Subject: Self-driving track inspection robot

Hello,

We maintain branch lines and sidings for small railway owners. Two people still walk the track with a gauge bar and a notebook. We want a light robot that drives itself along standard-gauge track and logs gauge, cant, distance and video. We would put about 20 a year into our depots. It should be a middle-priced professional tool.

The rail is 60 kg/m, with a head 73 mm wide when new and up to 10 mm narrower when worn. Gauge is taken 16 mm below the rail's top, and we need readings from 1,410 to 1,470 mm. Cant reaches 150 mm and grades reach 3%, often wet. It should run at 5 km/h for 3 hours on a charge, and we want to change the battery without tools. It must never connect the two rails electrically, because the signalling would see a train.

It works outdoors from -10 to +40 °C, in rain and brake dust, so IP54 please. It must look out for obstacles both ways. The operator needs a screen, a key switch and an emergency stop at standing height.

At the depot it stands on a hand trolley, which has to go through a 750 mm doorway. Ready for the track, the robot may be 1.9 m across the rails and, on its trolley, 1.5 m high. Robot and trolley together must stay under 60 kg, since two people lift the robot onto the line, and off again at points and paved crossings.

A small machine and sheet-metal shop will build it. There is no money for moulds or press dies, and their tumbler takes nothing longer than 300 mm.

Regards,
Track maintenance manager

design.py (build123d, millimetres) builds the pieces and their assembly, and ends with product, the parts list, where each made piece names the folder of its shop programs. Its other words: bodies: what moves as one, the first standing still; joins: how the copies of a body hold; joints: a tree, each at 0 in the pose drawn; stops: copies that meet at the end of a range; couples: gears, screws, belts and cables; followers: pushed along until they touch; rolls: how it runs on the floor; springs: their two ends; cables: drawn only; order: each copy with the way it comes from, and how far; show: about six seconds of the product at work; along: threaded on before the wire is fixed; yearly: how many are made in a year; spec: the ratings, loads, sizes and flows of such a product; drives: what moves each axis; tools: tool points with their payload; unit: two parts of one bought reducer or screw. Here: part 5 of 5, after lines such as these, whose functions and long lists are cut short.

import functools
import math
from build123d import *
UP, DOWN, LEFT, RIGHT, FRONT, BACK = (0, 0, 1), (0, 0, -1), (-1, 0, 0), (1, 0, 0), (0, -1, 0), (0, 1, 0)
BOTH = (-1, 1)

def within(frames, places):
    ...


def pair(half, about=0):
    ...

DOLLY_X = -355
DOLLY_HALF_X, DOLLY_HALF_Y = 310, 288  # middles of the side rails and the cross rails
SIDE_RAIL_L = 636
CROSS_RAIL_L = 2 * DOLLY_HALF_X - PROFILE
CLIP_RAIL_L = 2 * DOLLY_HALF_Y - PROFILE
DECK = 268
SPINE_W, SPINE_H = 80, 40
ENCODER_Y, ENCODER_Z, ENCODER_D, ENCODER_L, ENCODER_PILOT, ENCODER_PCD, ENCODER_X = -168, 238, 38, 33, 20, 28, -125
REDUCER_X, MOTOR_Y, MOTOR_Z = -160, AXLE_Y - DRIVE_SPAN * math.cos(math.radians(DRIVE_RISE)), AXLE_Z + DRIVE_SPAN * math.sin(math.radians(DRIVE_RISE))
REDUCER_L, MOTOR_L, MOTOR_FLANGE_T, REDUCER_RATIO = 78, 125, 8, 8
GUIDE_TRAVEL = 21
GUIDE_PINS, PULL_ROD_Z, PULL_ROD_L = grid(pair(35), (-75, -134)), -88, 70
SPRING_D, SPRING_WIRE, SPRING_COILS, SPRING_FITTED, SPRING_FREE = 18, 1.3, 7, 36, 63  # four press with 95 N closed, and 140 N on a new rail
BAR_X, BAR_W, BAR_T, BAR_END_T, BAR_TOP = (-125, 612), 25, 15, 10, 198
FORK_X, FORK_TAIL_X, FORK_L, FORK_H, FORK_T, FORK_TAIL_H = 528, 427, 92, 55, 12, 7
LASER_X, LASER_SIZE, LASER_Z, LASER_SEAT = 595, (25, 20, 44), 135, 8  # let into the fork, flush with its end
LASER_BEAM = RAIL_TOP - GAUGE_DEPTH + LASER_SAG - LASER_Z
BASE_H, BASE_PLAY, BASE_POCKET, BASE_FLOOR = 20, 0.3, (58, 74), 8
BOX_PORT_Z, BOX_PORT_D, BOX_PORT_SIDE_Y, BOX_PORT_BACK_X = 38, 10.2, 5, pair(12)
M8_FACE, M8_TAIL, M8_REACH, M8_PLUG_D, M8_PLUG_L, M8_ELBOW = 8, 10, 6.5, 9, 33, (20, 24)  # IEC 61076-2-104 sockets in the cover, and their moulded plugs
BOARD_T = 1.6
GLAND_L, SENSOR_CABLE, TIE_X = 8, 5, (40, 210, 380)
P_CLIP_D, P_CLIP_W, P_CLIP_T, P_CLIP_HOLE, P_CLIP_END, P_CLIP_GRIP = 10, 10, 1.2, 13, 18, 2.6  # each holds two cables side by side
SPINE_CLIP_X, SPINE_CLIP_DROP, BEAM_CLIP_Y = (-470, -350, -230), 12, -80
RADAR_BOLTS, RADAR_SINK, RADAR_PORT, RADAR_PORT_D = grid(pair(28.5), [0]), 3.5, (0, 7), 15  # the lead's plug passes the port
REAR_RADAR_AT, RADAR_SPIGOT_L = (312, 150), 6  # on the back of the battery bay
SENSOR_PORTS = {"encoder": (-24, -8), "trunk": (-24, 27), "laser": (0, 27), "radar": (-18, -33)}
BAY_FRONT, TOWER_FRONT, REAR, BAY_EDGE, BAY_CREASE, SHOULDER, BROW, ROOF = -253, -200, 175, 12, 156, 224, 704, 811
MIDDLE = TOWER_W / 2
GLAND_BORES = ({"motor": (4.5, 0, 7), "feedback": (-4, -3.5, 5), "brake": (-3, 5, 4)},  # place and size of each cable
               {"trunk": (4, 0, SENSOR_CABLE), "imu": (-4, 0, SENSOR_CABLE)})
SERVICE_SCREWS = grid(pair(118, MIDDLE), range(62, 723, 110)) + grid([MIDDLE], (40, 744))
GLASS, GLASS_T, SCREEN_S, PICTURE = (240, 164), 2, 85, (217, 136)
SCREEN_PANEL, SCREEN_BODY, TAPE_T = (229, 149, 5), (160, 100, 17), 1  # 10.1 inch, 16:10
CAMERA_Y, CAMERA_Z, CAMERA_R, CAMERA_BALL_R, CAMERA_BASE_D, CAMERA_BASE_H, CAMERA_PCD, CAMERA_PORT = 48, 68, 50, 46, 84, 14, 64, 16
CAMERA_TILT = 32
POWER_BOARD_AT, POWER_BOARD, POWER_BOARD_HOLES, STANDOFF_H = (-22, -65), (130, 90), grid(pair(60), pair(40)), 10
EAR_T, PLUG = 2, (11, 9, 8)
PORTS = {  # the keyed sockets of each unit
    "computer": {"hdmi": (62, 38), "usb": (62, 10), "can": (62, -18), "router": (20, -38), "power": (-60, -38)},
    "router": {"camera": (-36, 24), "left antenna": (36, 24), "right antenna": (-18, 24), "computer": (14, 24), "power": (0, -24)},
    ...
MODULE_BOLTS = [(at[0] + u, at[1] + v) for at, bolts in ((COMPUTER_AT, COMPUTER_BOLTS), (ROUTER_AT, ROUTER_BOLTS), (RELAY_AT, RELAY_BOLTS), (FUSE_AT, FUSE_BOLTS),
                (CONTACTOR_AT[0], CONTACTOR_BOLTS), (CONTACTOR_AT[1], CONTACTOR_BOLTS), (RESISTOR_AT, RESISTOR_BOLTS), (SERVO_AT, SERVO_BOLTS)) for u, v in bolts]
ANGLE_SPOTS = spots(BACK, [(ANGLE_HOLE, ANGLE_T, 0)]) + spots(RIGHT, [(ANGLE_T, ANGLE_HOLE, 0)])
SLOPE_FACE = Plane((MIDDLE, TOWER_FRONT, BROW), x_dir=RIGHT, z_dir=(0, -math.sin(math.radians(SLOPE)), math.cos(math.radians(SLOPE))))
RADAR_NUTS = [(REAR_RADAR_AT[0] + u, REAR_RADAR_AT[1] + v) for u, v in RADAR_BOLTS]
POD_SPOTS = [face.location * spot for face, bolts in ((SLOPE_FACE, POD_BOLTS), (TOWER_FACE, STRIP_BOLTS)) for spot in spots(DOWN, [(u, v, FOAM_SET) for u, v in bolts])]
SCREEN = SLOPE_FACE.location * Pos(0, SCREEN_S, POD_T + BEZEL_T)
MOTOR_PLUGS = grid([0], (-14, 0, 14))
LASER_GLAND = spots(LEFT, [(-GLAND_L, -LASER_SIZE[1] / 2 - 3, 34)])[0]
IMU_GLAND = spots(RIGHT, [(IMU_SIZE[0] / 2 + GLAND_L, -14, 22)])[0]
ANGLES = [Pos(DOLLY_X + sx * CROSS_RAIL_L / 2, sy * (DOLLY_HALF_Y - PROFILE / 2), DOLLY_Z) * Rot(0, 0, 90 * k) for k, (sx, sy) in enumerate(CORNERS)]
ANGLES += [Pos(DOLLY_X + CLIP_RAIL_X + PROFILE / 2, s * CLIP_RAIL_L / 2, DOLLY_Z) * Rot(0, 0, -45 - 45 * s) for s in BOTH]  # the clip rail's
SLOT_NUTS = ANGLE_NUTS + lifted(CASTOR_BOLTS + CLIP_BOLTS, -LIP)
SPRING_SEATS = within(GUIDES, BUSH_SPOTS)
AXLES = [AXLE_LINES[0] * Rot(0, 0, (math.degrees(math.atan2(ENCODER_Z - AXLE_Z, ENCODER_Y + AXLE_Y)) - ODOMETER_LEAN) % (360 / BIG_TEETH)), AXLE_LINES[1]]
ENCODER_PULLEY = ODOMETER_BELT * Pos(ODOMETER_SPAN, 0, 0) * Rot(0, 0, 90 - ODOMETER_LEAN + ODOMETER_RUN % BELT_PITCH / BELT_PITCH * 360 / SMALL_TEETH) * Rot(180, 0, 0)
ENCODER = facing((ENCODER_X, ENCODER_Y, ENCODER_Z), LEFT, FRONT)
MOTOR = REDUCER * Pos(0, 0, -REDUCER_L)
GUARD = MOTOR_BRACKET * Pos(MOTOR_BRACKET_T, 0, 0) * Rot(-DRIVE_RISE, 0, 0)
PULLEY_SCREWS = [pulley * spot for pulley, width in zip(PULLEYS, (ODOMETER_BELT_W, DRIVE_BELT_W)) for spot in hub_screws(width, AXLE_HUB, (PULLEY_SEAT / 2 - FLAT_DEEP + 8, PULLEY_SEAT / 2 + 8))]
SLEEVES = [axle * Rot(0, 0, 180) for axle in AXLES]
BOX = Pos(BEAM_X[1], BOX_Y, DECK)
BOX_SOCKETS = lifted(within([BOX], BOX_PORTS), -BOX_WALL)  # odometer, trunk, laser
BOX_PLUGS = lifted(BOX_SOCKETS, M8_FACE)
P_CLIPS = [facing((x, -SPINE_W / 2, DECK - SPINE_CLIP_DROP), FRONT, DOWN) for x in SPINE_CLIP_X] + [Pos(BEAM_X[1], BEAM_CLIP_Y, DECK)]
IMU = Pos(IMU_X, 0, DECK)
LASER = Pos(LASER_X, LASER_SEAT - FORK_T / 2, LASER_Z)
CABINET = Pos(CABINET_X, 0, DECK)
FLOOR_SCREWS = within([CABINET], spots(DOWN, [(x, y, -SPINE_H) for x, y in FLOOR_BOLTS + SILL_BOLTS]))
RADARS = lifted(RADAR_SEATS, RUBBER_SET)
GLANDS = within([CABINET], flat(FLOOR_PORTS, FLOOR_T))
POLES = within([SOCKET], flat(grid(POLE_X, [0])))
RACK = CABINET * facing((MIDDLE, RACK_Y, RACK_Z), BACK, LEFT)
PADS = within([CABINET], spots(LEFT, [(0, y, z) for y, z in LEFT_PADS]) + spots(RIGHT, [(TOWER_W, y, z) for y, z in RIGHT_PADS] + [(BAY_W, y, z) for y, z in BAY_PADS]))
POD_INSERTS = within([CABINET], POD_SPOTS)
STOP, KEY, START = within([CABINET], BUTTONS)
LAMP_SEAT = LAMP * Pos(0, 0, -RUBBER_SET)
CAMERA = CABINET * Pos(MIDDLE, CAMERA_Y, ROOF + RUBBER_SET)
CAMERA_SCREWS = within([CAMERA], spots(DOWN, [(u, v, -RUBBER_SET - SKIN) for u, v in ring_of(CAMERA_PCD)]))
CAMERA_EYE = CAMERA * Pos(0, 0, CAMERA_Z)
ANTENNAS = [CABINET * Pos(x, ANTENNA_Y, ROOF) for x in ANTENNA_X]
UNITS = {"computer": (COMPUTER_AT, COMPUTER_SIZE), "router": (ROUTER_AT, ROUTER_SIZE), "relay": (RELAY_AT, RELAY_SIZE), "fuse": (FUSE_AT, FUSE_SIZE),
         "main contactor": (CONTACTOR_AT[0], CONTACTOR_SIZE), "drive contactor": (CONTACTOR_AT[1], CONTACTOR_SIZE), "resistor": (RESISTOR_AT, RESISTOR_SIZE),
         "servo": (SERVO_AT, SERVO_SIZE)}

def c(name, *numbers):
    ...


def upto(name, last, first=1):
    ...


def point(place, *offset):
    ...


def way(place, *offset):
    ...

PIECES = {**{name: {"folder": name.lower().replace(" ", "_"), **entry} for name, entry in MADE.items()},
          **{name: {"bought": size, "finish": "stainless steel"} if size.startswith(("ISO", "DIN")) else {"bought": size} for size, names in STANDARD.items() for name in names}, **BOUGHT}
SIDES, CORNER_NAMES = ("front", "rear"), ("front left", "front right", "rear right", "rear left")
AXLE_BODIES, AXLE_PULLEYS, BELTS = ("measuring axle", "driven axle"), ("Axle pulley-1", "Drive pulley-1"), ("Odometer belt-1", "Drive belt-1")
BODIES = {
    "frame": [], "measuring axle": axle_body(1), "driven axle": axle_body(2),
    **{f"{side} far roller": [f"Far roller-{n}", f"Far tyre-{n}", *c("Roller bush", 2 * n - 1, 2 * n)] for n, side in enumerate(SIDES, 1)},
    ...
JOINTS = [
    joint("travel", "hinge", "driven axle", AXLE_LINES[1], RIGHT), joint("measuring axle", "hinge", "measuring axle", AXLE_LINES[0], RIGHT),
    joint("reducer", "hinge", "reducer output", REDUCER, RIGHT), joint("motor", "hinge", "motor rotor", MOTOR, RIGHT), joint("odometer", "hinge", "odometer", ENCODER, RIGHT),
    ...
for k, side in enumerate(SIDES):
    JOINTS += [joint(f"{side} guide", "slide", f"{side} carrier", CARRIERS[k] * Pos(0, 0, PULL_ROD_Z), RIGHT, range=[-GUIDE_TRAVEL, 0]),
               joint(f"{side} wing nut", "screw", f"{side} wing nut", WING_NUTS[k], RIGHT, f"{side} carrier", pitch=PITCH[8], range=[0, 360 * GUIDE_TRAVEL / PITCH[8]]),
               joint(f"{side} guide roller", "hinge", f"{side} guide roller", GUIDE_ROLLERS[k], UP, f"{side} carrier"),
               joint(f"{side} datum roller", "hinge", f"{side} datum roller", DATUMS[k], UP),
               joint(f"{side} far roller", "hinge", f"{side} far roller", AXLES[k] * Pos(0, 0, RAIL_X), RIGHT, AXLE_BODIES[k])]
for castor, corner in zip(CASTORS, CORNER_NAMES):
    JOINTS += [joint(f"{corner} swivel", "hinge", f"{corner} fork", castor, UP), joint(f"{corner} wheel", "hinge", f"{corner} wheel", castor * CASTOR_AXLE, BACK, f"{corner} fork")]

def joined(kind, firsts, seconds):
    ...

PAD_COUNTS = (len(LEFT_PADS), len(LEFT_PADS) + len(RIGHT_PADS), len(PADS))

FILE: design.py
SHELL_PADS = {"Left shell-1": range(1, PAD_COUNTS[0] + 1), "Right shell-1": range(PAD_COUNTS[0] + 1, PAD_COUNTS[1] + 1), "Bay shell-1": range(PAD_COUNTS[1] + 1, PAD_COUNTS[2] + 1)}
BEARING_RODS = c("Inner rod", 1, 1, 2, 2)
CLINCH_NUTS = len(SERVICE_SCREWS + RADAR_NUTS)
BLOCKS = ["Bearing block-1", "Floating block-1", "Bearing block-2", "Floating block-2"]
# Screws in metal are set with medium thread locker.
JOINS = [
    *joined("glue", upto("Clip liner", 4), upto("Rod clip", 4)),
    *joined("press", upto("Post insert", 8), c("Post", 1, 1, 2, 2, 3, 3, 4, 4)), *joined("press", upto("Lock insert", 8), c("Post", 1, 4, 1, 4, 2, 3, 2, 3)),  # all brass inserts are knurled and melted in
    *joined("press", upto("Bearing inner ring", 4), BEARING_RODS),  # the outer rings slide in their H7 seats
    *joined("snap", upto("Bore circlip", 4), BLOCKS), *joined("snap", upto("Shaft circlip", 2), upto("Inner rod", 2)),
    *[[f"{a}-{n}", f"{b}-{n}", "glue"] for n in (1, 2) for a, b in (("Near stub", "Inner rod"), ("Outer rod", "Coupling sleeve"), ("Far stub", "Outer rod"))],  # then straightened to 0.2 of run-out
    *[[f"{a}-{n}", f"{b}-{n}", "press"] for n in (1, 2) for a, b in (("Near pin", "Near stub"), ("Sleeve pin", "Coupling sleeve"), ("Far pin", "Far stub"))],
    *joined("clamp", upto("Coupling sleeve", 2), upto("Inner rod", 2)), *joined("press", upto("Roller bush", 4), c("Far roller", 1, 1, 2, 2)),
    *joined("glue", upto("Near tyre", 2) + upto("Far tyre", 2), upto("Near roller", 2) + upto("Far roller", 2)),
    ["Reducer sun-1", "Motor rotor-1", "clamp"], *joined("tie", upto("Cable tie", 3), ["Gauge bar-1"]),
    *joined("press", upto("Guide bush", 8), [f"Hanger-{n}" for n in (1, 2) for _ in GUIDE_PINS]),
    *joined("weld", ["Battery tray-1", "Battery hoop-1", "Left wall-1", "Right wall-1", "Front skin-1", "Back skin-1"], ["Cabinet floor-1"]),  # TIG; the outer seams all round, dressed to R1 before coating
    ["Front skin-1", "Back skin-1", "weld"],
    *joined("weld", ["Front skin-1", "Back skin-1"], ["Left wall-1"]), *joined("weld", ["Front skin-1", "Back skin-1"], ["Right wall-1"]),
    *joined("weld", ["Hinge fixed leaf-1", "Hatch frame-1"], ["Front skin-1"]), ["Hinge moving leaf-1", "Battery door-1", "weld"], ["Door bumper-1", "Battery door-1", "glue"],
    *joined("press", upto("Socket stud", 2), ["Battery hoop-1"]), *joined("press", upto("Clinch nut", CLINCH_NUTS), ["Back skin-1"]),
    *joined("press", upto("Floor nut", len(FLOOR_SCREWS)), ["Cabinet floor-1"]), *joined("snap", upto("Socket grommet", 2), ["Battery socket-1"]),
    *joined("glue", upto("Slide strip", 2), ["Battery tray-1"]), *joined("glue", upto("Slide strip", 6, 3), ["Battery hoop-1"]),
    *[[pad, shell, "glue"] for shell, pads in SHELL_PADS.items() for pad in c("Shell pad", *pads)],  # solvent cement
    *joined("snap", upto("Shell grommet", PAD_COUNTS[0]), ["Left wall-1"]), *joined("snap", upto("Shell grommet", len(PADS), PAD_COUNTS[0] + 1), ["Right wall-1"]),
    *joined("snap", upto("Shell pad", len(PADS)), upto("Shell grommet", len(PADS))),
    ["Dark strip-1", "Left shell-1", "glue"], ["Console bezel-1", "Console pod-1", "glue"], *joined("glue", ["Touch screen-1", "Console bezel-1"], ["Screen tape-1"]),
    *joined("press", upto("Pod insert", len(POD_SPOTS)), ["Console pod-1"]), *joined("press", upto("Hood insert", 4), ["Rear hood-1"]),
    ["Vent filter-1", "Service door-1", "glue"], ["Shoulder cover-1", "Right wall-1", "glue"],  # the shoulder cover is bedded all round in polyurethane sealant
    *joined("glue", ["Hatch seal-1", "Door gasket-1", "Screen gasket-1", "Button gasket-1"], ["Hatch frame-1", "Back skin-1", "Console pod-1", "Console pod-1"]),  # self-adhesive
]


def put(copies, side=None, travel=None, **more):
    step = {"put": [copies] if isinstance(copies, str) else copies, **more}
    return {**step, "from": list(side), "travel": travel} if side else step


def group(name, *steps):
    return {"group": name, "steps": list(steps)}


def reached(name, places, lead, first=1, via=(100, -130, 600)):
    """Steps for copies inside the cabinet: in at the service opening, over to their axis, and home along it."""
    stage = (CABINET * Pos(*via)).position
    return [put(f"{name}-{n}", path=[[lead * v for v in way(place)], list(stage - Vector(point(place, 0, 0, lead))), [0, REAR + 60 - via[1], 0]]) for n, place in enumerate(places, first)]


def slot_nuts(test):
    return [f"Slot nut-{n}" for n, place in enumerate(SLOT_NUTS, 1) if test(place.position.X - DOLLY_X, place.position.Y, abs(way(place, 1, 0, 0)[0]) > 0.5)]


def axle_steps(n):
    side, near, far, across = SIDES[n - 1], 2 * n - 1, 2 * n, way(AXLES[n - 1], 1, 0, 0)
    roller_end = lambda k, out: [put(f"Roller washer-{k}", out, 60), put(f"Roller screw-{k}", out, 80)]
    return [
        *[group(f"bearing {k}", put(BLOCKS[k - 1]), put([f"Bearing outer ring-{k}", f"Bearing inner ring-{k}"], out, 30), put(f"Bore circlip-{k}", out, 12)) for k, out in ((near, LEFT), (far, RIGHT))],
        group(f"{side} axle", put(f"Inner rod-{n}"), put(f"Near stub-{n}", LEFT, 40), put(f"Near pin-{n}", across, 30),
              put(AXLE_PULLEYS[n - 1], RIGHT, 185), *[put(f"Pulley screw-{k}", way(PULLEY_SCREWS[k - 1]), 30) for k in (near, far)],
              put(f"@bearing {far}", RIGHT, 105), put(f"@bearing {near}", LEFT, 155), put(f"Shaft circlip-{n}", LEFT, 115),
              put(f"Roller key-{n}", across, 10), put(f"Near roller-{n}", LEFT, 65), put(f"Near tyre-{n}", LEFT, 90), *roller_end(near, LEFT), put(BELTS[n - 1], in_place="wound")),
        group(f"{side} far roller", put(f"Far roller-{n}"), put(f"Roller bush-{near}", LEFT, 70), put(f"Roller bush-{far}", RIGHT, 70), put(f"Far tyre-{n}", RIGHT, 135)),
        group(f"{side} outrigger", put(f"Outer rod-{n}"), put(f"Coupling sleeve-{n}", LEFT, 60), put(f"Far stub-{n}", RIGHT, 40), put([f"Sleeve pin-{n}", f"Far pin-{n}"], across, 45),
              put(c("Coupling screw", near, far), way(SLEEVES[n - 1], 1, 0, 0), 35), put(f"@{side} far roller", RIGHT, 90), *roller_end(far, RIGHT)),
    ]


def guide_steps(n):
    side, four = SIDES[n - 1], lambda name: upto(name, 4 * n, 4 * n - 3)
    return [group(f"{side} carrier", put(f"Carrier-{n}"), put(f"Pull rod-{n}", RIGHT, 80), put([f"Guide roller stud-{n}", f"Guide roller-{n}"], DOWN, 40)),
            group(f"{side} guide", put(f"Hanger-{n}"), put(four("Guide bush"), RIGHT, 25), put(four("Guide spring"), RIGHT, 20), put(f"@{side} carrier", RIGHT, 70),
                  put(f"Wing nut-{n}", LEFT, 30), put(four("Guide pin"), LEFT, 70))]  # the wing nut holds the springs while the pins go in


def shell_steps(shell, inward):
    return group(shell.lower(), put(f"{shell}-1"), put(c("Shell pad", *SHELL_PADS[f"{shell}-1"]), inward, 15))


SLOPE_OUT, LOW_STAGE = way(SLOPE_FACE.location), (MIDDLE, 100, 170)
SLOPE_IN, BROW_OUT = [-v for v in SLOPE_OUT], (0, -0.9, 0.45)
DOOR_DOWN = dict.fromkeys(BODIES["battery door"] + BODIES["latch"], [0, -60, -125])
ORDER = [
    put("Cross rail-1"), put(slot_nuts(lambda x, y, across: across and y < 0), RIGHT, CROSS_RAIL_L),
    put("Side rail-1", LEFT, 20), put(slot_nuts(lambda x, y, across: not across and x < -DOLLY_HALF_X / 2), FRONT, SIDE_RAIL_L),
    put("Clip rail-1", UP, 50), put(slot_nuts(lambda x, y, across: not across and abs(x) < DOLLY_HALF_X / 2), BACK, CLIP_RAIL_L),
    put("Cross rail-2", UP, 50), put(slot_nuts(lambda x, y, across: across and y > 0), RIGHT, CROSS_RAIL_L),
    put("Side rail-2", RIGHT, 20), put(slot_nuts(lambda x, y, across: not across and x > 0), FRONT, SIDE_RAIL_L),
    put(upto("Corner angle", 6), UP, 45), *[put(f"Angle screw-{n}", way(place), 20) for n, place in enumerate(within(ANGLES, ANGLE_SPOTS), 1)],
    *[group(f"post {n}", put(f"Post-{n}"), put(c("Post insert", 2 * n - 1, 2 * n), DOWN, 15), put([a for a, b, _ in JOINS if a.startswith("Lock insert") and b == f"Post-{n}"], UP, 25)) for n in range(1, 5)],
    *[put(f"@post {n}", UP, 20) for n in range(1, 5)], put(upto("Post screw", 8), DOWN, 65),  # tightened to 1.5 N m, as the inserts stand over the slot
    *[put([f"Castor {part}-{n}" for part in ("plate", "fork", "wheel")], DOWN, 20) for n in range(1, 5)], put(upto("Castor screw", 12), DOWN, 70),
    put(upto("Rod clip", 4), UP, 20), put(upto("Clip washer", 8), UP, 40), put(upto("Clip screw", 8), UP, 45), put(upto("Clip liner", 4), UP, 45),
    *axle_steps(1), *axle_steps(2), *guide_steps(1), *guide_steps(2),
    group("gearmotor", put(["Reducer housing-1", "Reducer output-1", "Reducer sun-1"]), put(["Motor stator-1", "Motor rotor-1"], LEFT, 40), put(upto("Motor screw", 4), LEFT, 140), put("Collar screw-1", FRONT, 45),
          put("Motor bracket-1", RIGHT, 100), put(upto("Reducer screw", 4), RIGHT, 50), put("Motor pulley-1", RIGHT, 30), put("Motor pulley screw-1", UP, 30)),
    group("encoder", put("Encoder bracket-1"), put(["Encoder case-1", "Encoder shaft-1"], RIGHT, 110), put(upto("Encoder screw", 3), LEFT, 30)),
    group("gauge bar", put("Gauge bar-1"), put("Laser fork-1", DOWN, 20), put(upto("Fork screw", 2), UP, 25), put("Gauge laser-1", FRONT, 20), put(upto("Laser screw", 2), FRONT, 40),
          put(upto("Laser nut", 2), BACK, 15), put(upto("Cable tie", 3), in_place="tied")),
    group("box base", put("Box base-1"), put("Box seal-1", DOWN, 10)),
    group("box cover", put("Box cover-1"), put("Odometer socket-1", RIGHT, 15), put(["Trunk socket-1", "Laser socket-1"], FRONT, 15), put("Panel nut-1", LEFT, 10), put(c("Panel nut", 2, 3), BACK, 10),
          put("Radar gasket-1", FRONT, 10), put("Radar-1", FRONT, 15), put(c("Sealing washer", 7, 8), FRONT, 10), put(c("Radar screw", 1, 2), FRONT, 20)),
    group("front", put("Front skin-1"), put(["Hinge fixed leaf-1", "Hinge moving leaf-1"], BACK, 20), put("Battery door-1", FRONT, 20), put("Hatch frame-1", BACK, 20)),
    group("back", put("Back skin-1"), put(upto("Clinch nut", CLINCH_NUTS), FRONT, 15)), group("hoop", put("Battery hoop-1"), put(upto("Socket stud", 2), FRONT, 20)),
    group("socket", put(["Battery socket-1", *upto("Socket contact", 2)]), put(upto("Socket grommet", 2), BACK, 25), put(upto("Socket spacer", 2), BACK, 25)),
    shell_steps("Left shell", RIGHT), shell_steps("Right shell", LEFT), shell_steps("Bay shell", LEFT),
    group("console", put("Console pod-1"), put(upto("Pod insert", 4), SLOPE_IN, 15), put(c("Pod insert", 5, 6), BACK, 15),
          put("Screen gasket-1", SLOPE_IN, 10), put("Button gasket-1", BACK, 10), put("Console bezel-1", BROW_OUT, 30), put("Screen tape-1", SLOPE_OUT, 10), put("Touch screen-1", SLOPE_OUT, 35),
          put(["Stop barrel-1", "Stop head-1"], FRONT, 25), put(["Key barrel-1", "Key lock-1"], FRONT, 25), put(["Start barrel-1", "Start cap-1"], FRONT, 25), put(upto("Button nut", 3), BACK, 30)),
    group("cabinet", put("Cabinet floor-1"), put(upto("Floor nut", len(FLOOR_SCREWS)), UP, 10), put("Battery tray-1", UP, 20), put("@hoop", UP, 55), put("Left wall-1", UP, 20),
          put(upto("Rack rail", 2), RIGHT, 20), put(upto("Rail screw", 4), LEFT, 15), put("Right wall-1", RIGHT, 20), put(upto("Rail screw", 8, 5), RIGHT, 15),
          put("@front", (0, -0.76, 0.65), 200), put("@back", BACK, 40),
          *reached("Motor gland", GLANDS[:1], 160, via=LOW_STAGE), *reached("Sensor gland", GLANDS[1:], 160, via=LOW_STAGE), put(upto("Gland nut", 2), DOWN, 15),
          put(upto("Shell grommet", PAD_COUNTS[0]), LEFT, 10), put(upto("Shell grommet", len(PADS), PAD_COUNTS[0] + 1), RIGHT, 10),
          put("Shoulder cover-1", UP, 15), put("@left shell", LEFT, 60), put("@right shell", RIGHT, 90), put("@bay shell", RIGHT, 20), put("Dark strip-1", LEFT, 25),
          put("Radar gasket-2", BACK, 10), put("Radar-2", BACK, 15), put(c("Sealing washer", 9, 10), BACK, 10), put(c("Radar screw", 3, 4), BACK, 20),
          put("@console", BROW_OUT, 40), *reached("Pod screw", POD_INSERTS, 25), put(["Stop contacts-1", "Key contacts-1", "Start contacts-1"], BACK, 30),
          put("Lamp bezel-1", FRONT, 15), put("Lamp gasket-1", BACK, 10), put(["Lamp body-1", "Lamp lens-1"], BACK, 25), put(upto("Lamp screw", 3), BACK, 55),
          put("Camera gasket-1", UP, 10), put(["Camera base-1", "Camera shell-1", "Camera ball-1", "Camera visor-1"], UP, 25),
          *reached("Camera screw", CAMERA_SCREWS, 100),
          put(upto("Antenna", 2), UP, 20), *[put(f"Antenna nut-{n}", path=[[0, 0, -110], [-40 * s, 0, 0], [0, 200, 0]]) for n, s in enumerate(BOTH, 1)],
          put(["Latch housing-1", "Latch lever-1"], FRONT, 20), put(["Hatch seal-1"], FRONT, 15, aside=DOOR_DOWN), put(c("Slide strip", 1, 2, 5, 6), FRONT, 270, aside=DOOR_DOWN),
          put(c("Slide strip", 3, 4), path=[[0, 0, -10], [0, -270, 0]], aside=DOOR_DOWN),
          *[put(name, path=[[0, 20, 0], [-150, 0, 0], [0, 450, 0]]) for name in ("Latch nut-1", "Latch tongue-1", "Door bumper-1")],
          *[put(copies, path=[[0, 50, 0], [-110, 0, 0], [0, 170, 0]]) for copies in ("@socket", upto("Socket washer", 2), upto("Socket nut", 2))], put(upto("Rubber buffer", 4), BACK, 20)),
    group("chassis", put("Spine-1"), put(["Left beam-1", "Right beam-1"], UP, 30), put(upto("Guide arm", 2), DOWN, 45), put(upto("Lap screw", 16), UP, 45),
          put("@gearmotor", DOWN, 70), put(upto("Foot washer", 2), DOWN, 20), put(upto("Foot screw", 2), DOWN, 50), put("Jack screw-1", FRONT, 30),
          put("@encoder", UP, 60), put(upto("Bracket screw", 2), UP, 20),
          put("@rear axle", path=[[30, 0, 0], [0, 0, -130]]), put("@front axle", path=[[-12, 0, 0], [0, 0, -130]]), put(upto("Block screw", 8), DOWN, 80),  # each axle brings its belt, which slips on from the side
          put("Encoder pulley-1", LEFT, 30), put("Encoder pulley screw-1", way(ENCODER_PULLEY, 1, 0, 0), 30),
          put("Belt guard-1", UP, 110), put(upto("Guard screw", 2), RIGHT, 20), put("Guard pan-1", DOWN, 50), put(upto("Pan screw", 2), way(GUARD, *DOWN), 50),
          put(upto("Datum post", 2), DOWN, 25), *[put([f"Datum roller stud-{n}", f"Datum roller-{n}"], DOWN, 20) for n in (1, 2)],
          put("@front guide", LEFT, 60), put("@rear guide", LEFT, 60), put(upto("Hanger screw", 8), LEFT, 30),
          put("Bar riser-1", DOWN, 20), put("@gauge bar", DOWN, 30), put(upto("Riser screw", 2), DOWN, 60),
          put("Inertial unit-1", UP, 20), put(upto("Inertial unit screw", 4), UP, 45),
          put("@box base", UP, 20), put(upto("Sealing washer", 2), UP, 20), put(upto("Base screw", 2), UP, 35), put("Sensor board-1", UP, 20), put(upto("Sensor board screw", 4), UP, 20),
          put("@box cover", UP, 45), put(c("Sealing washer", 3, 4), LEFT, 10), put(c("Sealing washer", 5, 6), RIGHT, 10), put(c("Box screw", 1, 2), LEFT, 20), put(c("Box screw", 3, 4), RIGHT, 20),
          put("Odometer plug-1", LEFT, 10), put(["Trunk plug-1", "Laser plug-1"], BACK, 10),
          put("@cabinet", UP, 60), put(upto("Floor screw", len(FLOOR_SCREWS)), DOWN, 60), put(upto("Lug spacer", 2), UP, 15), put(upto("Lug screw", 2), UP, 35),
          put(upto("Cable clip", 3), FRONT, 10), put(upto("Cable clip screw", 3), FRONT, 15), put("Cable clip-4", UP, 10), put("Cable clip screw-4", UP, 15)),
    put("@chassis", UP, 140), put(upto("Lock screw", 8), UP, 50),
    group("electronics", put("Electronics plate-1"), put(["Computer-1", "Router-1", "Safety relay-1", "Fuse holder-1", "Contactor-1", "Contactor-2", "Precharge resistor-1", "Servo drive-1"], BACK, 15),
          put(upto("Unit screw", len(MODULE_BOLTS)), BACK, 80), put(upto("Standoff", 4), BACK, 15), put("Power board-1", BACK, 70), put(upto("Power board screw", 4), BACK, 70)),
    put("@electronics", BACK, 230), put(upto("Plate screw", 4), BACK, 20),
    group("hood", put("Rear hood-1"), put(upto("Hood insert", 4), FRONT, 15)),
    group("service door", put("Service door-1"), put("Vent filter-1", FRONT, 15), put("@hood", BACK, 15), put(upto("Hood screw", 4), FRONT, 15)),
    put("Door gasket-1", BACK, 15), put(upto("Door spacer", len(SERVICE_SCREWS)), BACK, 15), put("@service door", BACK, 20), put(upto("Door screw", len(SERVICE_SCREWS)), BACK, 15),
    put("@front outrigger", RIGHT, 70), put("@rear outrigger", RIGHT, 70),
    put("Battery-1", FRONT, 280, aside=DOOR_DOWN),
]

def cable(d, finish, *corners):
    """Straight runs from corner to corner, with bends of over three diameters' radius."""
    corners = [Vector(corner) for corner in corners]
    ways = [(b - a).normalized() for a, b in zip(corners, corners[1:])]
    stations = [(corners[0], ways[0])]
    for corner, before, after in zip(corners[1:], ways, ways[1:]):
        reach = 3.4 * d * math.tan(math.radians(before.get_angle(after)) / 2)
        stations += [(corner - before * reach, before), (corner + after * reach, after)] if reach > 0.01 else [(corner, after)]
    return {"d": d, "finish": finish, "through": [["frame", [round(v, 2) for v in at], [round(v, 3) for v in to]] for at, to in stations + [(corners[-1], ways[-1])]]}


def rack(*points):
    return [point(RACK, *p) for p in points]


def plug(unit, port, layer, lane=None):
    """From a socket on the electronics plate out to the cable's layer, and across to its lane at the side."""
    at, size = UNITS.get(unit, (POWER_BOARD_AT, (0, 0, STANDOFF_H + BOARD_T - PLUG[2])))
    u, v = (a + b for a, b in zip(at, PORTS[unit][port]))
    return rack((u, v, size[2] + PLUG[2]), (u, v, layer), *[(lane, v, layer)] * bool(lane))


def jumper(d, finish, start, end, layer, lane=None):
    return cable(d, finish, *plug(*start, layer, lane), *plug(*end, layer, lane)[::-1])


def out_of(place, *distances):
    return [point(place, 0, 0, distance) for distance in distances]


def floor_port(name, low, high):
    """Down through its bore in a gland."""
    x, y, z = next(point(place, *bores[name][:2], 0) for place, bores in zip(GLANDS, GLAND_BORES) if name in bores)
    return [(x, y, DECK + high), (x, y, z), (x, y, low)]


def pigtail(port, start, *corners):
    """Inside the sensor box, from the cover to the board: long enough to lay the cover beside the base."""
    over = (*SENSOR_PORTS[port], corners[-1][2])
    return cable(2.5, GREY, *start, *[point(BOX, *p) for p in (*corners, over, (*over[:2], BASE_H + BOARD_T))])


def through_clips(clips, side):
    """One of the two cables in each clip."""
    return [point(clip, side * SENSOR_CABLE / 2, 0, P_CLIP_D / 2 + P_CLIP_T) for clip in clips]


def into_box(n, side, *before):
    """From the spine along the top of the right beam, through its clip, and up into a plug."""
    x, y, z = through_clips(P_CLIPS[-1:], side)[0]
    return [*before, (x, BESIDE_SPINE, z), (x, y, z), (x, y - 22, z), *out_of(BOX_PLUGS[n], M8_PLUG_L + 16, M8_PLUG_L - M8_REACH)]


def from_screen(u):
    return out_of(CABINET * SCREEN * Pos(u, 0, 0), -GLASS_T - SCREEN_PANEL[2] - SCREEN_BODY[2], -70)


def from_button(place, lane, v):
    """From a contact block, back past the side of the electronics plate."""
    return [*out_of(place, -46, -100), *rack((lane, v, -85))]


def to_motor(n, name):
    return [*floor_port(name, MOTOR_Z, 150), point(MOTOR, *MOTOR_PLUGS[n], -MOTOR_L - 10)]


def from_battery(n):
    return out_of(POLES[n], 22, 60)


RED, DARK, GREY, PALE, BLUE = "red rubber", "black rubber", "grey rubber", "#c9c9bd plastic", "blue rubber"
BOARD = "power board"
BESIDE_BAR = (-BAR_W / 2 - SENSOR_CABLE / 2, BAR_TOP - BAR_T / 2)
BESIDE_SPINE, IN_CLIPS = -SPINE_W / 2 - P_CLIP_D / 2 - P_CLIP_T, pair(SENSOR_CABLE / 2, DECK - SPINE_CLIP_DROP)
# Rails:   24 V 25 A, battery > fuse > main contactor > drive contactor > servo drive (the motor takes 7.5 A rated, 22 A peak), on 4 mm2 wire
#          24 V 2.5 A, fuse > power board (5 A fuse) > key switch > safety relay and both converters
#          12 V 3 A, converter 1 > computer and screen (1.8 A), each on its own lead
#          12 V 3 A, converter 2 > router, camera, lamp, inertial unit, rear radar and trunk (1.8 A), each on its own lead; the trunk feeds the sensor board, the laser and the front radar
#          5 V 0.3 A, sensor board > its controller and the odometer
# Motor:   servo drive, by the motor and feedback cables.
# Brake:   a safety relay output > the servo drive's brake output > the brake cable. The drive lifts the brake only while it holds the motor:
#          it drops it at a halt, on any fault, and when the computer's heartbeat fails for 0.1 s.
# Stop:    both contacts > safety relay, which drops both contactors and the brake, and opens the drive's safe torque off input.
#          The contactors' mirror contacts lie in its feedback loop: if one has welded, the start button can't reset it.
# Start:   the main contactor closes first, and charges the drive with 2.9 A at most through 10 ohm across the drive contactor, which closes 0.5 s later.
# Sensors: odometer and laser > sensor board > CAN in the trunk cable; radars, inertial unit and servo drive > CAN at 250 kbit/s; camera > Ethernet; screen > HDMI and USB
#          The inertial unit lies on the spine, and its temperature corrects the gauge by 0.031 mm/K.
CABLES = [
    cable(4.5, RED, *from_battery(1), *rack((-60, -320, 116), (118, -270, 100)), *plug("fuse", "in", 100, 118)[::-1]),
    cable(4.5, DARK, *from_battery(0), *rack((-70, -320, 116), (8, -250, 80)), *plug("servo", "minus", 80)[::-1]),
    jumper(4.5, RED, ("fuse", "out"), ("main contactor", "in"), 70), jumper(4.5, RED, ("main contactor", "out"), ("drive contactor", "in"), 66),
    jumper(4.5, RED, ("drive contactor", "out"), ("servo", "plus"), 72, 40),
    jumper(2.5, RED, ("drive contactor", "in tap"), ("resistor", "in"), 60), jumper(2.5, RED, ("drive contactor", "out tap"), ("resistor", "out"), 58),
    jumper(3, RED, ("main contactor", "in tap"), (BOARD, "plus"), 64), jumper(3, DARK, ("servo", "return"), (BOARD, "minus"), 58),
    cable(4, GREY, *from_button(KEY, 124, 170), *rack((124, 170, 88)), *plug(BOARD, "key", 88, 124)[::-1]),
    jumper(3, GREY, (BOARD, "relay"), ("relay", "power"), 84),
    jumper(4, DARK, (BOARD, "computer"), ("computer", "power"), 76, -106), jumper(3, DARK, (BOARD, "router"), ("router", "power"), 56),
    cable(4, DARK, *out_of(LAMP_SEAT, -42, -130), *rack((-112, 42, -70), (-112, 42, 68)), *plug(BOARD, "lamp", 68, -112)[::-1]),
    cable(5, GREY, *from_button(STOP, 126, 200), *rack((126, 200, 96)), *plug("relay", "stop", 96, 126)[::-1]),
    cable(4, GREY, *from_button(START, -120, 188), *rack((-120, 188, 104)), *plug("relay", "start", 104, -120)[::-1]),
    jumper(3, GREY, ("relay", "main coil"), ("main contactor", "coil"), 82, 106), jumper(3, GREY, ("relay", "main feedback"), ("main contactor", "mirror"), 94, 110),
    jumper(3, GREY, ("relay", "drive coil"), ("drive contactor", "coil"), 106, 112), jumper(3, GREY, ("relay", "drive feedback"), ("drive contactor", "mirror"), 112, 112),
    jumper(3, GREY, ("relay", "torque off"), ("servo", "torque off"), 122),
    cable(7, "orange rubber", *plug("servo", "motor", 90), *rack((-44, -260, 90)), *to_motor(1, "motor")),
    cable(5, "green rubber", *plug("servo", "feedback", 76), *rack((-64, -290, 76)), *to_motor(2, "feedback")),
    jumper(4, DARK, ("relay", "brake"), ("servo", "brake supply"), 110), cable(4, DARK, *plug("servo", "brake", 104), *rack((-20, -250, 104)), *to_motor(0, "brake")),
    jumper(4, BLUE, ("computer", "can"), (BOARD, "can"), 84, -124), jumper(4, BLUE, (BOARD, "servo"), ("servo", "can"), 62),
    jumper(5, BLUE, ("computer", "router"), ("router", "computer"), 76),
    cable(6, DARK, *from_screen(-25), *rack((112, 198, -60), (112, 198, 80)), *plug("computer", "hdmi", 80)[::-1]),
    cable(4, GREY, *from_screen(0), *rack((114, 170, -60), (114, 170, 72)), *plug("computer", "usb", 72)[::-1]),
    cable(3, DARK, *from_screen(25), *rack((-110, 210, -60), (-110, 210, 92), (-110, -10, 92)), *plug(BOARD, "screen", 92)[::-1]),
    cable(5, BLUE, *out_of(CAMERA * Pos(2, 0, 0), -10, -70), *rack((-78, 150, 92)), *plug("router", "camera", 92)[::-1]),
    cable(3, DARK, *out_of(CAMERA * Pos(-3, 0, 0), -10, -90), *rack((-96, 120, 100), (-96, 10, 56)), *plug(BOARD, "camera", 56, -96)[::-1]),
    cable(3, DARK, *out_of(ANTENNAS[0], -11, -200), *plug("router", "left antenna", 118)[::-1]),
    cable(3, DARK, *out_of(ANTENNAS[1], -11, -200), *plug("router", "right antenna", 118)[::-1]),
    cable(SENSOR_CABLE, DARK, *plug(BOARD, "rear radar", 86, -126), *rack((-126, -290, 86)), *out_of(RADARS[1] * Pos(RADAR_PORT), -116, -RADAR_SPIGOT_L)),
    cable(SENSOR_CABLE, DARK, *plug(BOARD, "trunk", 68, -106), *rack((-106, -270, 68), (-106, -270, -50)), *floor_port("trunk", 240, 140), (SPINE_CLIP_X[0] - 25, BESIDE_SPINE, IN_CLIPS[1]),
          *into_box(1, -1, *through_clips(P_CLIPS[:-1], -1), (-145, BESIDE_SPINE, IN_CLIPS[1]), (-102, BESIDE_SPINE, DECK + P_CLIP_D / 2 + P_CLIP_T))),
    cable(SENSOR_CABLE, GREY, *plug(BOARD, "imu", 76, -114), *rack((-114, -255, 76), (-114, -255, -65)), *floor_port("imu", 233, 150), (SPINE_CLIP_X[0] - 20, BESIDE_SPINE, IN_CLIPS[0]),
          *through_clips(P_CLIPS[:-1], 1), (-205, BESIDE_SPINE, IN_CLIPS[0]), (-135, -62, 252), (-115, -50, 276), *out_of(IMU * IMU_GLAND, 22, 0)),
    cable(SENSOR_CABLE, PALE, point(ENCODER, ENCODER_D / 2 + 6, 0, 9 - ENCODER_L), (-101, -215, ENCODER_Z), *[point(BOX_PLUGS[0], M8_ELBOW[1] + u, 0, M8_ELBOW[0] - M8_REACH) for u in (20, 0)]),
    cable(SENSOR_CABLE, DARK, *out_of(LASER * LASER_GLAND, 0, 10), (FORK_X + 10, -16, 186), (FORK_X - 40, *BESIDE_BAR),
          *into_box(2, 1, (5, *BESIDE_BAR), (-22, BESIDE_SPINE, 225), (-22, BESIDE_SPINE, DECK + P_CLIP_D / 2 + P_CLIP_T))),
    pigtail("encoder", out_of(BOX_SOCKETS[0], -M8_TAIL), (32, BOX_PORT_SIDE_Y, BOX_PORT_Z), (32, -13, BOX_PORT_Z)),
    pigtail("trunk", out_of(BOX_SOCKETS[1], -M8_TAIL, -20), (-9, -22, 48), (-28, -22, 48)),
    pigtail("laser", out_of(BOX_SOCKETS[2], -M8_TAIL, -20), (20, -22, 48), (0, -22, 48)),
    pigtail("radar", out_of(RADARS[0] * Pos(RADAR_PORT), -RADAR_SPIGOT_L, -33), (30, -19, BOX_PORT_Z), (30, -38, 44)),
]

product = {
    "name": "Railway inspection robot on its castor dolly",
    "yearly": 20,
    "pieces": PIECES,
    "bodies": BODIES,
    "joins": JOINS,
    "joints": JOINTS,
    "stops": [{"joint": f"{side} guide", "at": end, "between": [piece, f"Guide bush-{4 * n}"]} for n, side in enumerate(SIDES, 1)
              for end, piece in ((0, f"Guide pin-{4 * n}"), (-GUIDE_TRAVEL, f"Carrier-{n}"))],
    "couples": [
        {"follows": "reducer", "drive": "travel", "between": ["Motor pulley-1", "Drive pulley-1"], "belt": "Drive belt-1"},
        {"follows": "motor", "drive": "reducer", "ratio": REDUCER_RATIO, "between": ["Reducer sun-1", "Reducer output-1"], "unit": True},
        {"follows": "odometer", "drive": "measuring axle", "between": ["Encoder pulley-1", "Axle pulley-1"], "belt": "Odometer belt-1"},
    ],
    "followers": [{"joint": f"{side} guide", "between": [f"Wing nut-{n}", f"Hanger-{n}"], "toward": 1} for n, side in enumerate(SIDES, 1)],
    "springs": [{"copy": f"Guide spring-{n + 1}", "from": ["frame", point(seat)], "to": [f"{SIDES[n // 4]} carrier", point(seat, 0, 0, SPRING_FITTED)]} for n, seat in enumerate(SPRING_SEATS)],
    "drives": [
        {"joint": "travel", "by": ["Motor stator-1", "Motor rotor-1"], "rated": 3.46, "peak": 10.4, "speed": 2250, "brake": True},  # 0.48 N m x 8 x 0.9; 5.65 km/h on 80 mm rollers
        {"joint": "pan", "by": ["Camera base-1", "Camera shell-1"], "rated": 0.15, "peak": 0.2, "speed": 60},
        {"joint": "tilt", "by": ["Camera shell-1", "Camera ball-1"], "rated": 0.1, "peak": 0.15, "speed": 40},
    ],
    "tools": [{"on": "Gauge laser-1", "at": point(LASER, LASER_SIZE[0], -LASER_SIZE[1] / 2, LASER_BEAM), "payload_kg": 0}, {"on": "Camera visor-1", "at": point(CAMERA_EYE * Rot(-CAMERA_TILT, 0, 0), 0, -CAMERA_BALL_R, 0), "payload_kg": 0}],
    "rolls": {"along": list(RIGHT), "wheels": [[f"{corner} wheel", f"Castor wheel-{n}"] for n, corner in enumerate(CORNER_NAMES, 1)]},
    "cables": CABLES,
    "order": ORDER,
    "show": [
        {"move": {"front wing nut": 5400, "rear wing nut": 5400}, "seconds": 0.9},
        {"move": {"front wing nut": 0, "rear wing nut": 0, "key": 90}, "seconds": 0.9},
        {"light": True, "move": {"travel": 720, "measuring axle": 720, "pan": 80, "tilt": -40}, "seconds": 1.4, "steady": True},
        {"move": {"travel": 1620, "measuring axle": 1620, "pan": -100, "tilt": 20}, "seconds": 1.8, "steady": True},
        {"move": {"travel": 2160, "measuring axle": 2160, "pan": 0, "tilt": 0}, "seconds": 1.2, "steady": True},
    ],
    "spec": {"grams": 45000, "volts": 24, "ip": 54, "run_hours": 3,  # the mass includes the dolly and is an estimate
             "loads": [{"joint": "travel", "newton_metres": 10.4}, {"on": "Near tyre-2", "newtons": 450, "way": list(UP)}, {"on": "Far tyre-2", "newtons": 130, "way": list(UP)}]},  # two to three times the wheel loads
}
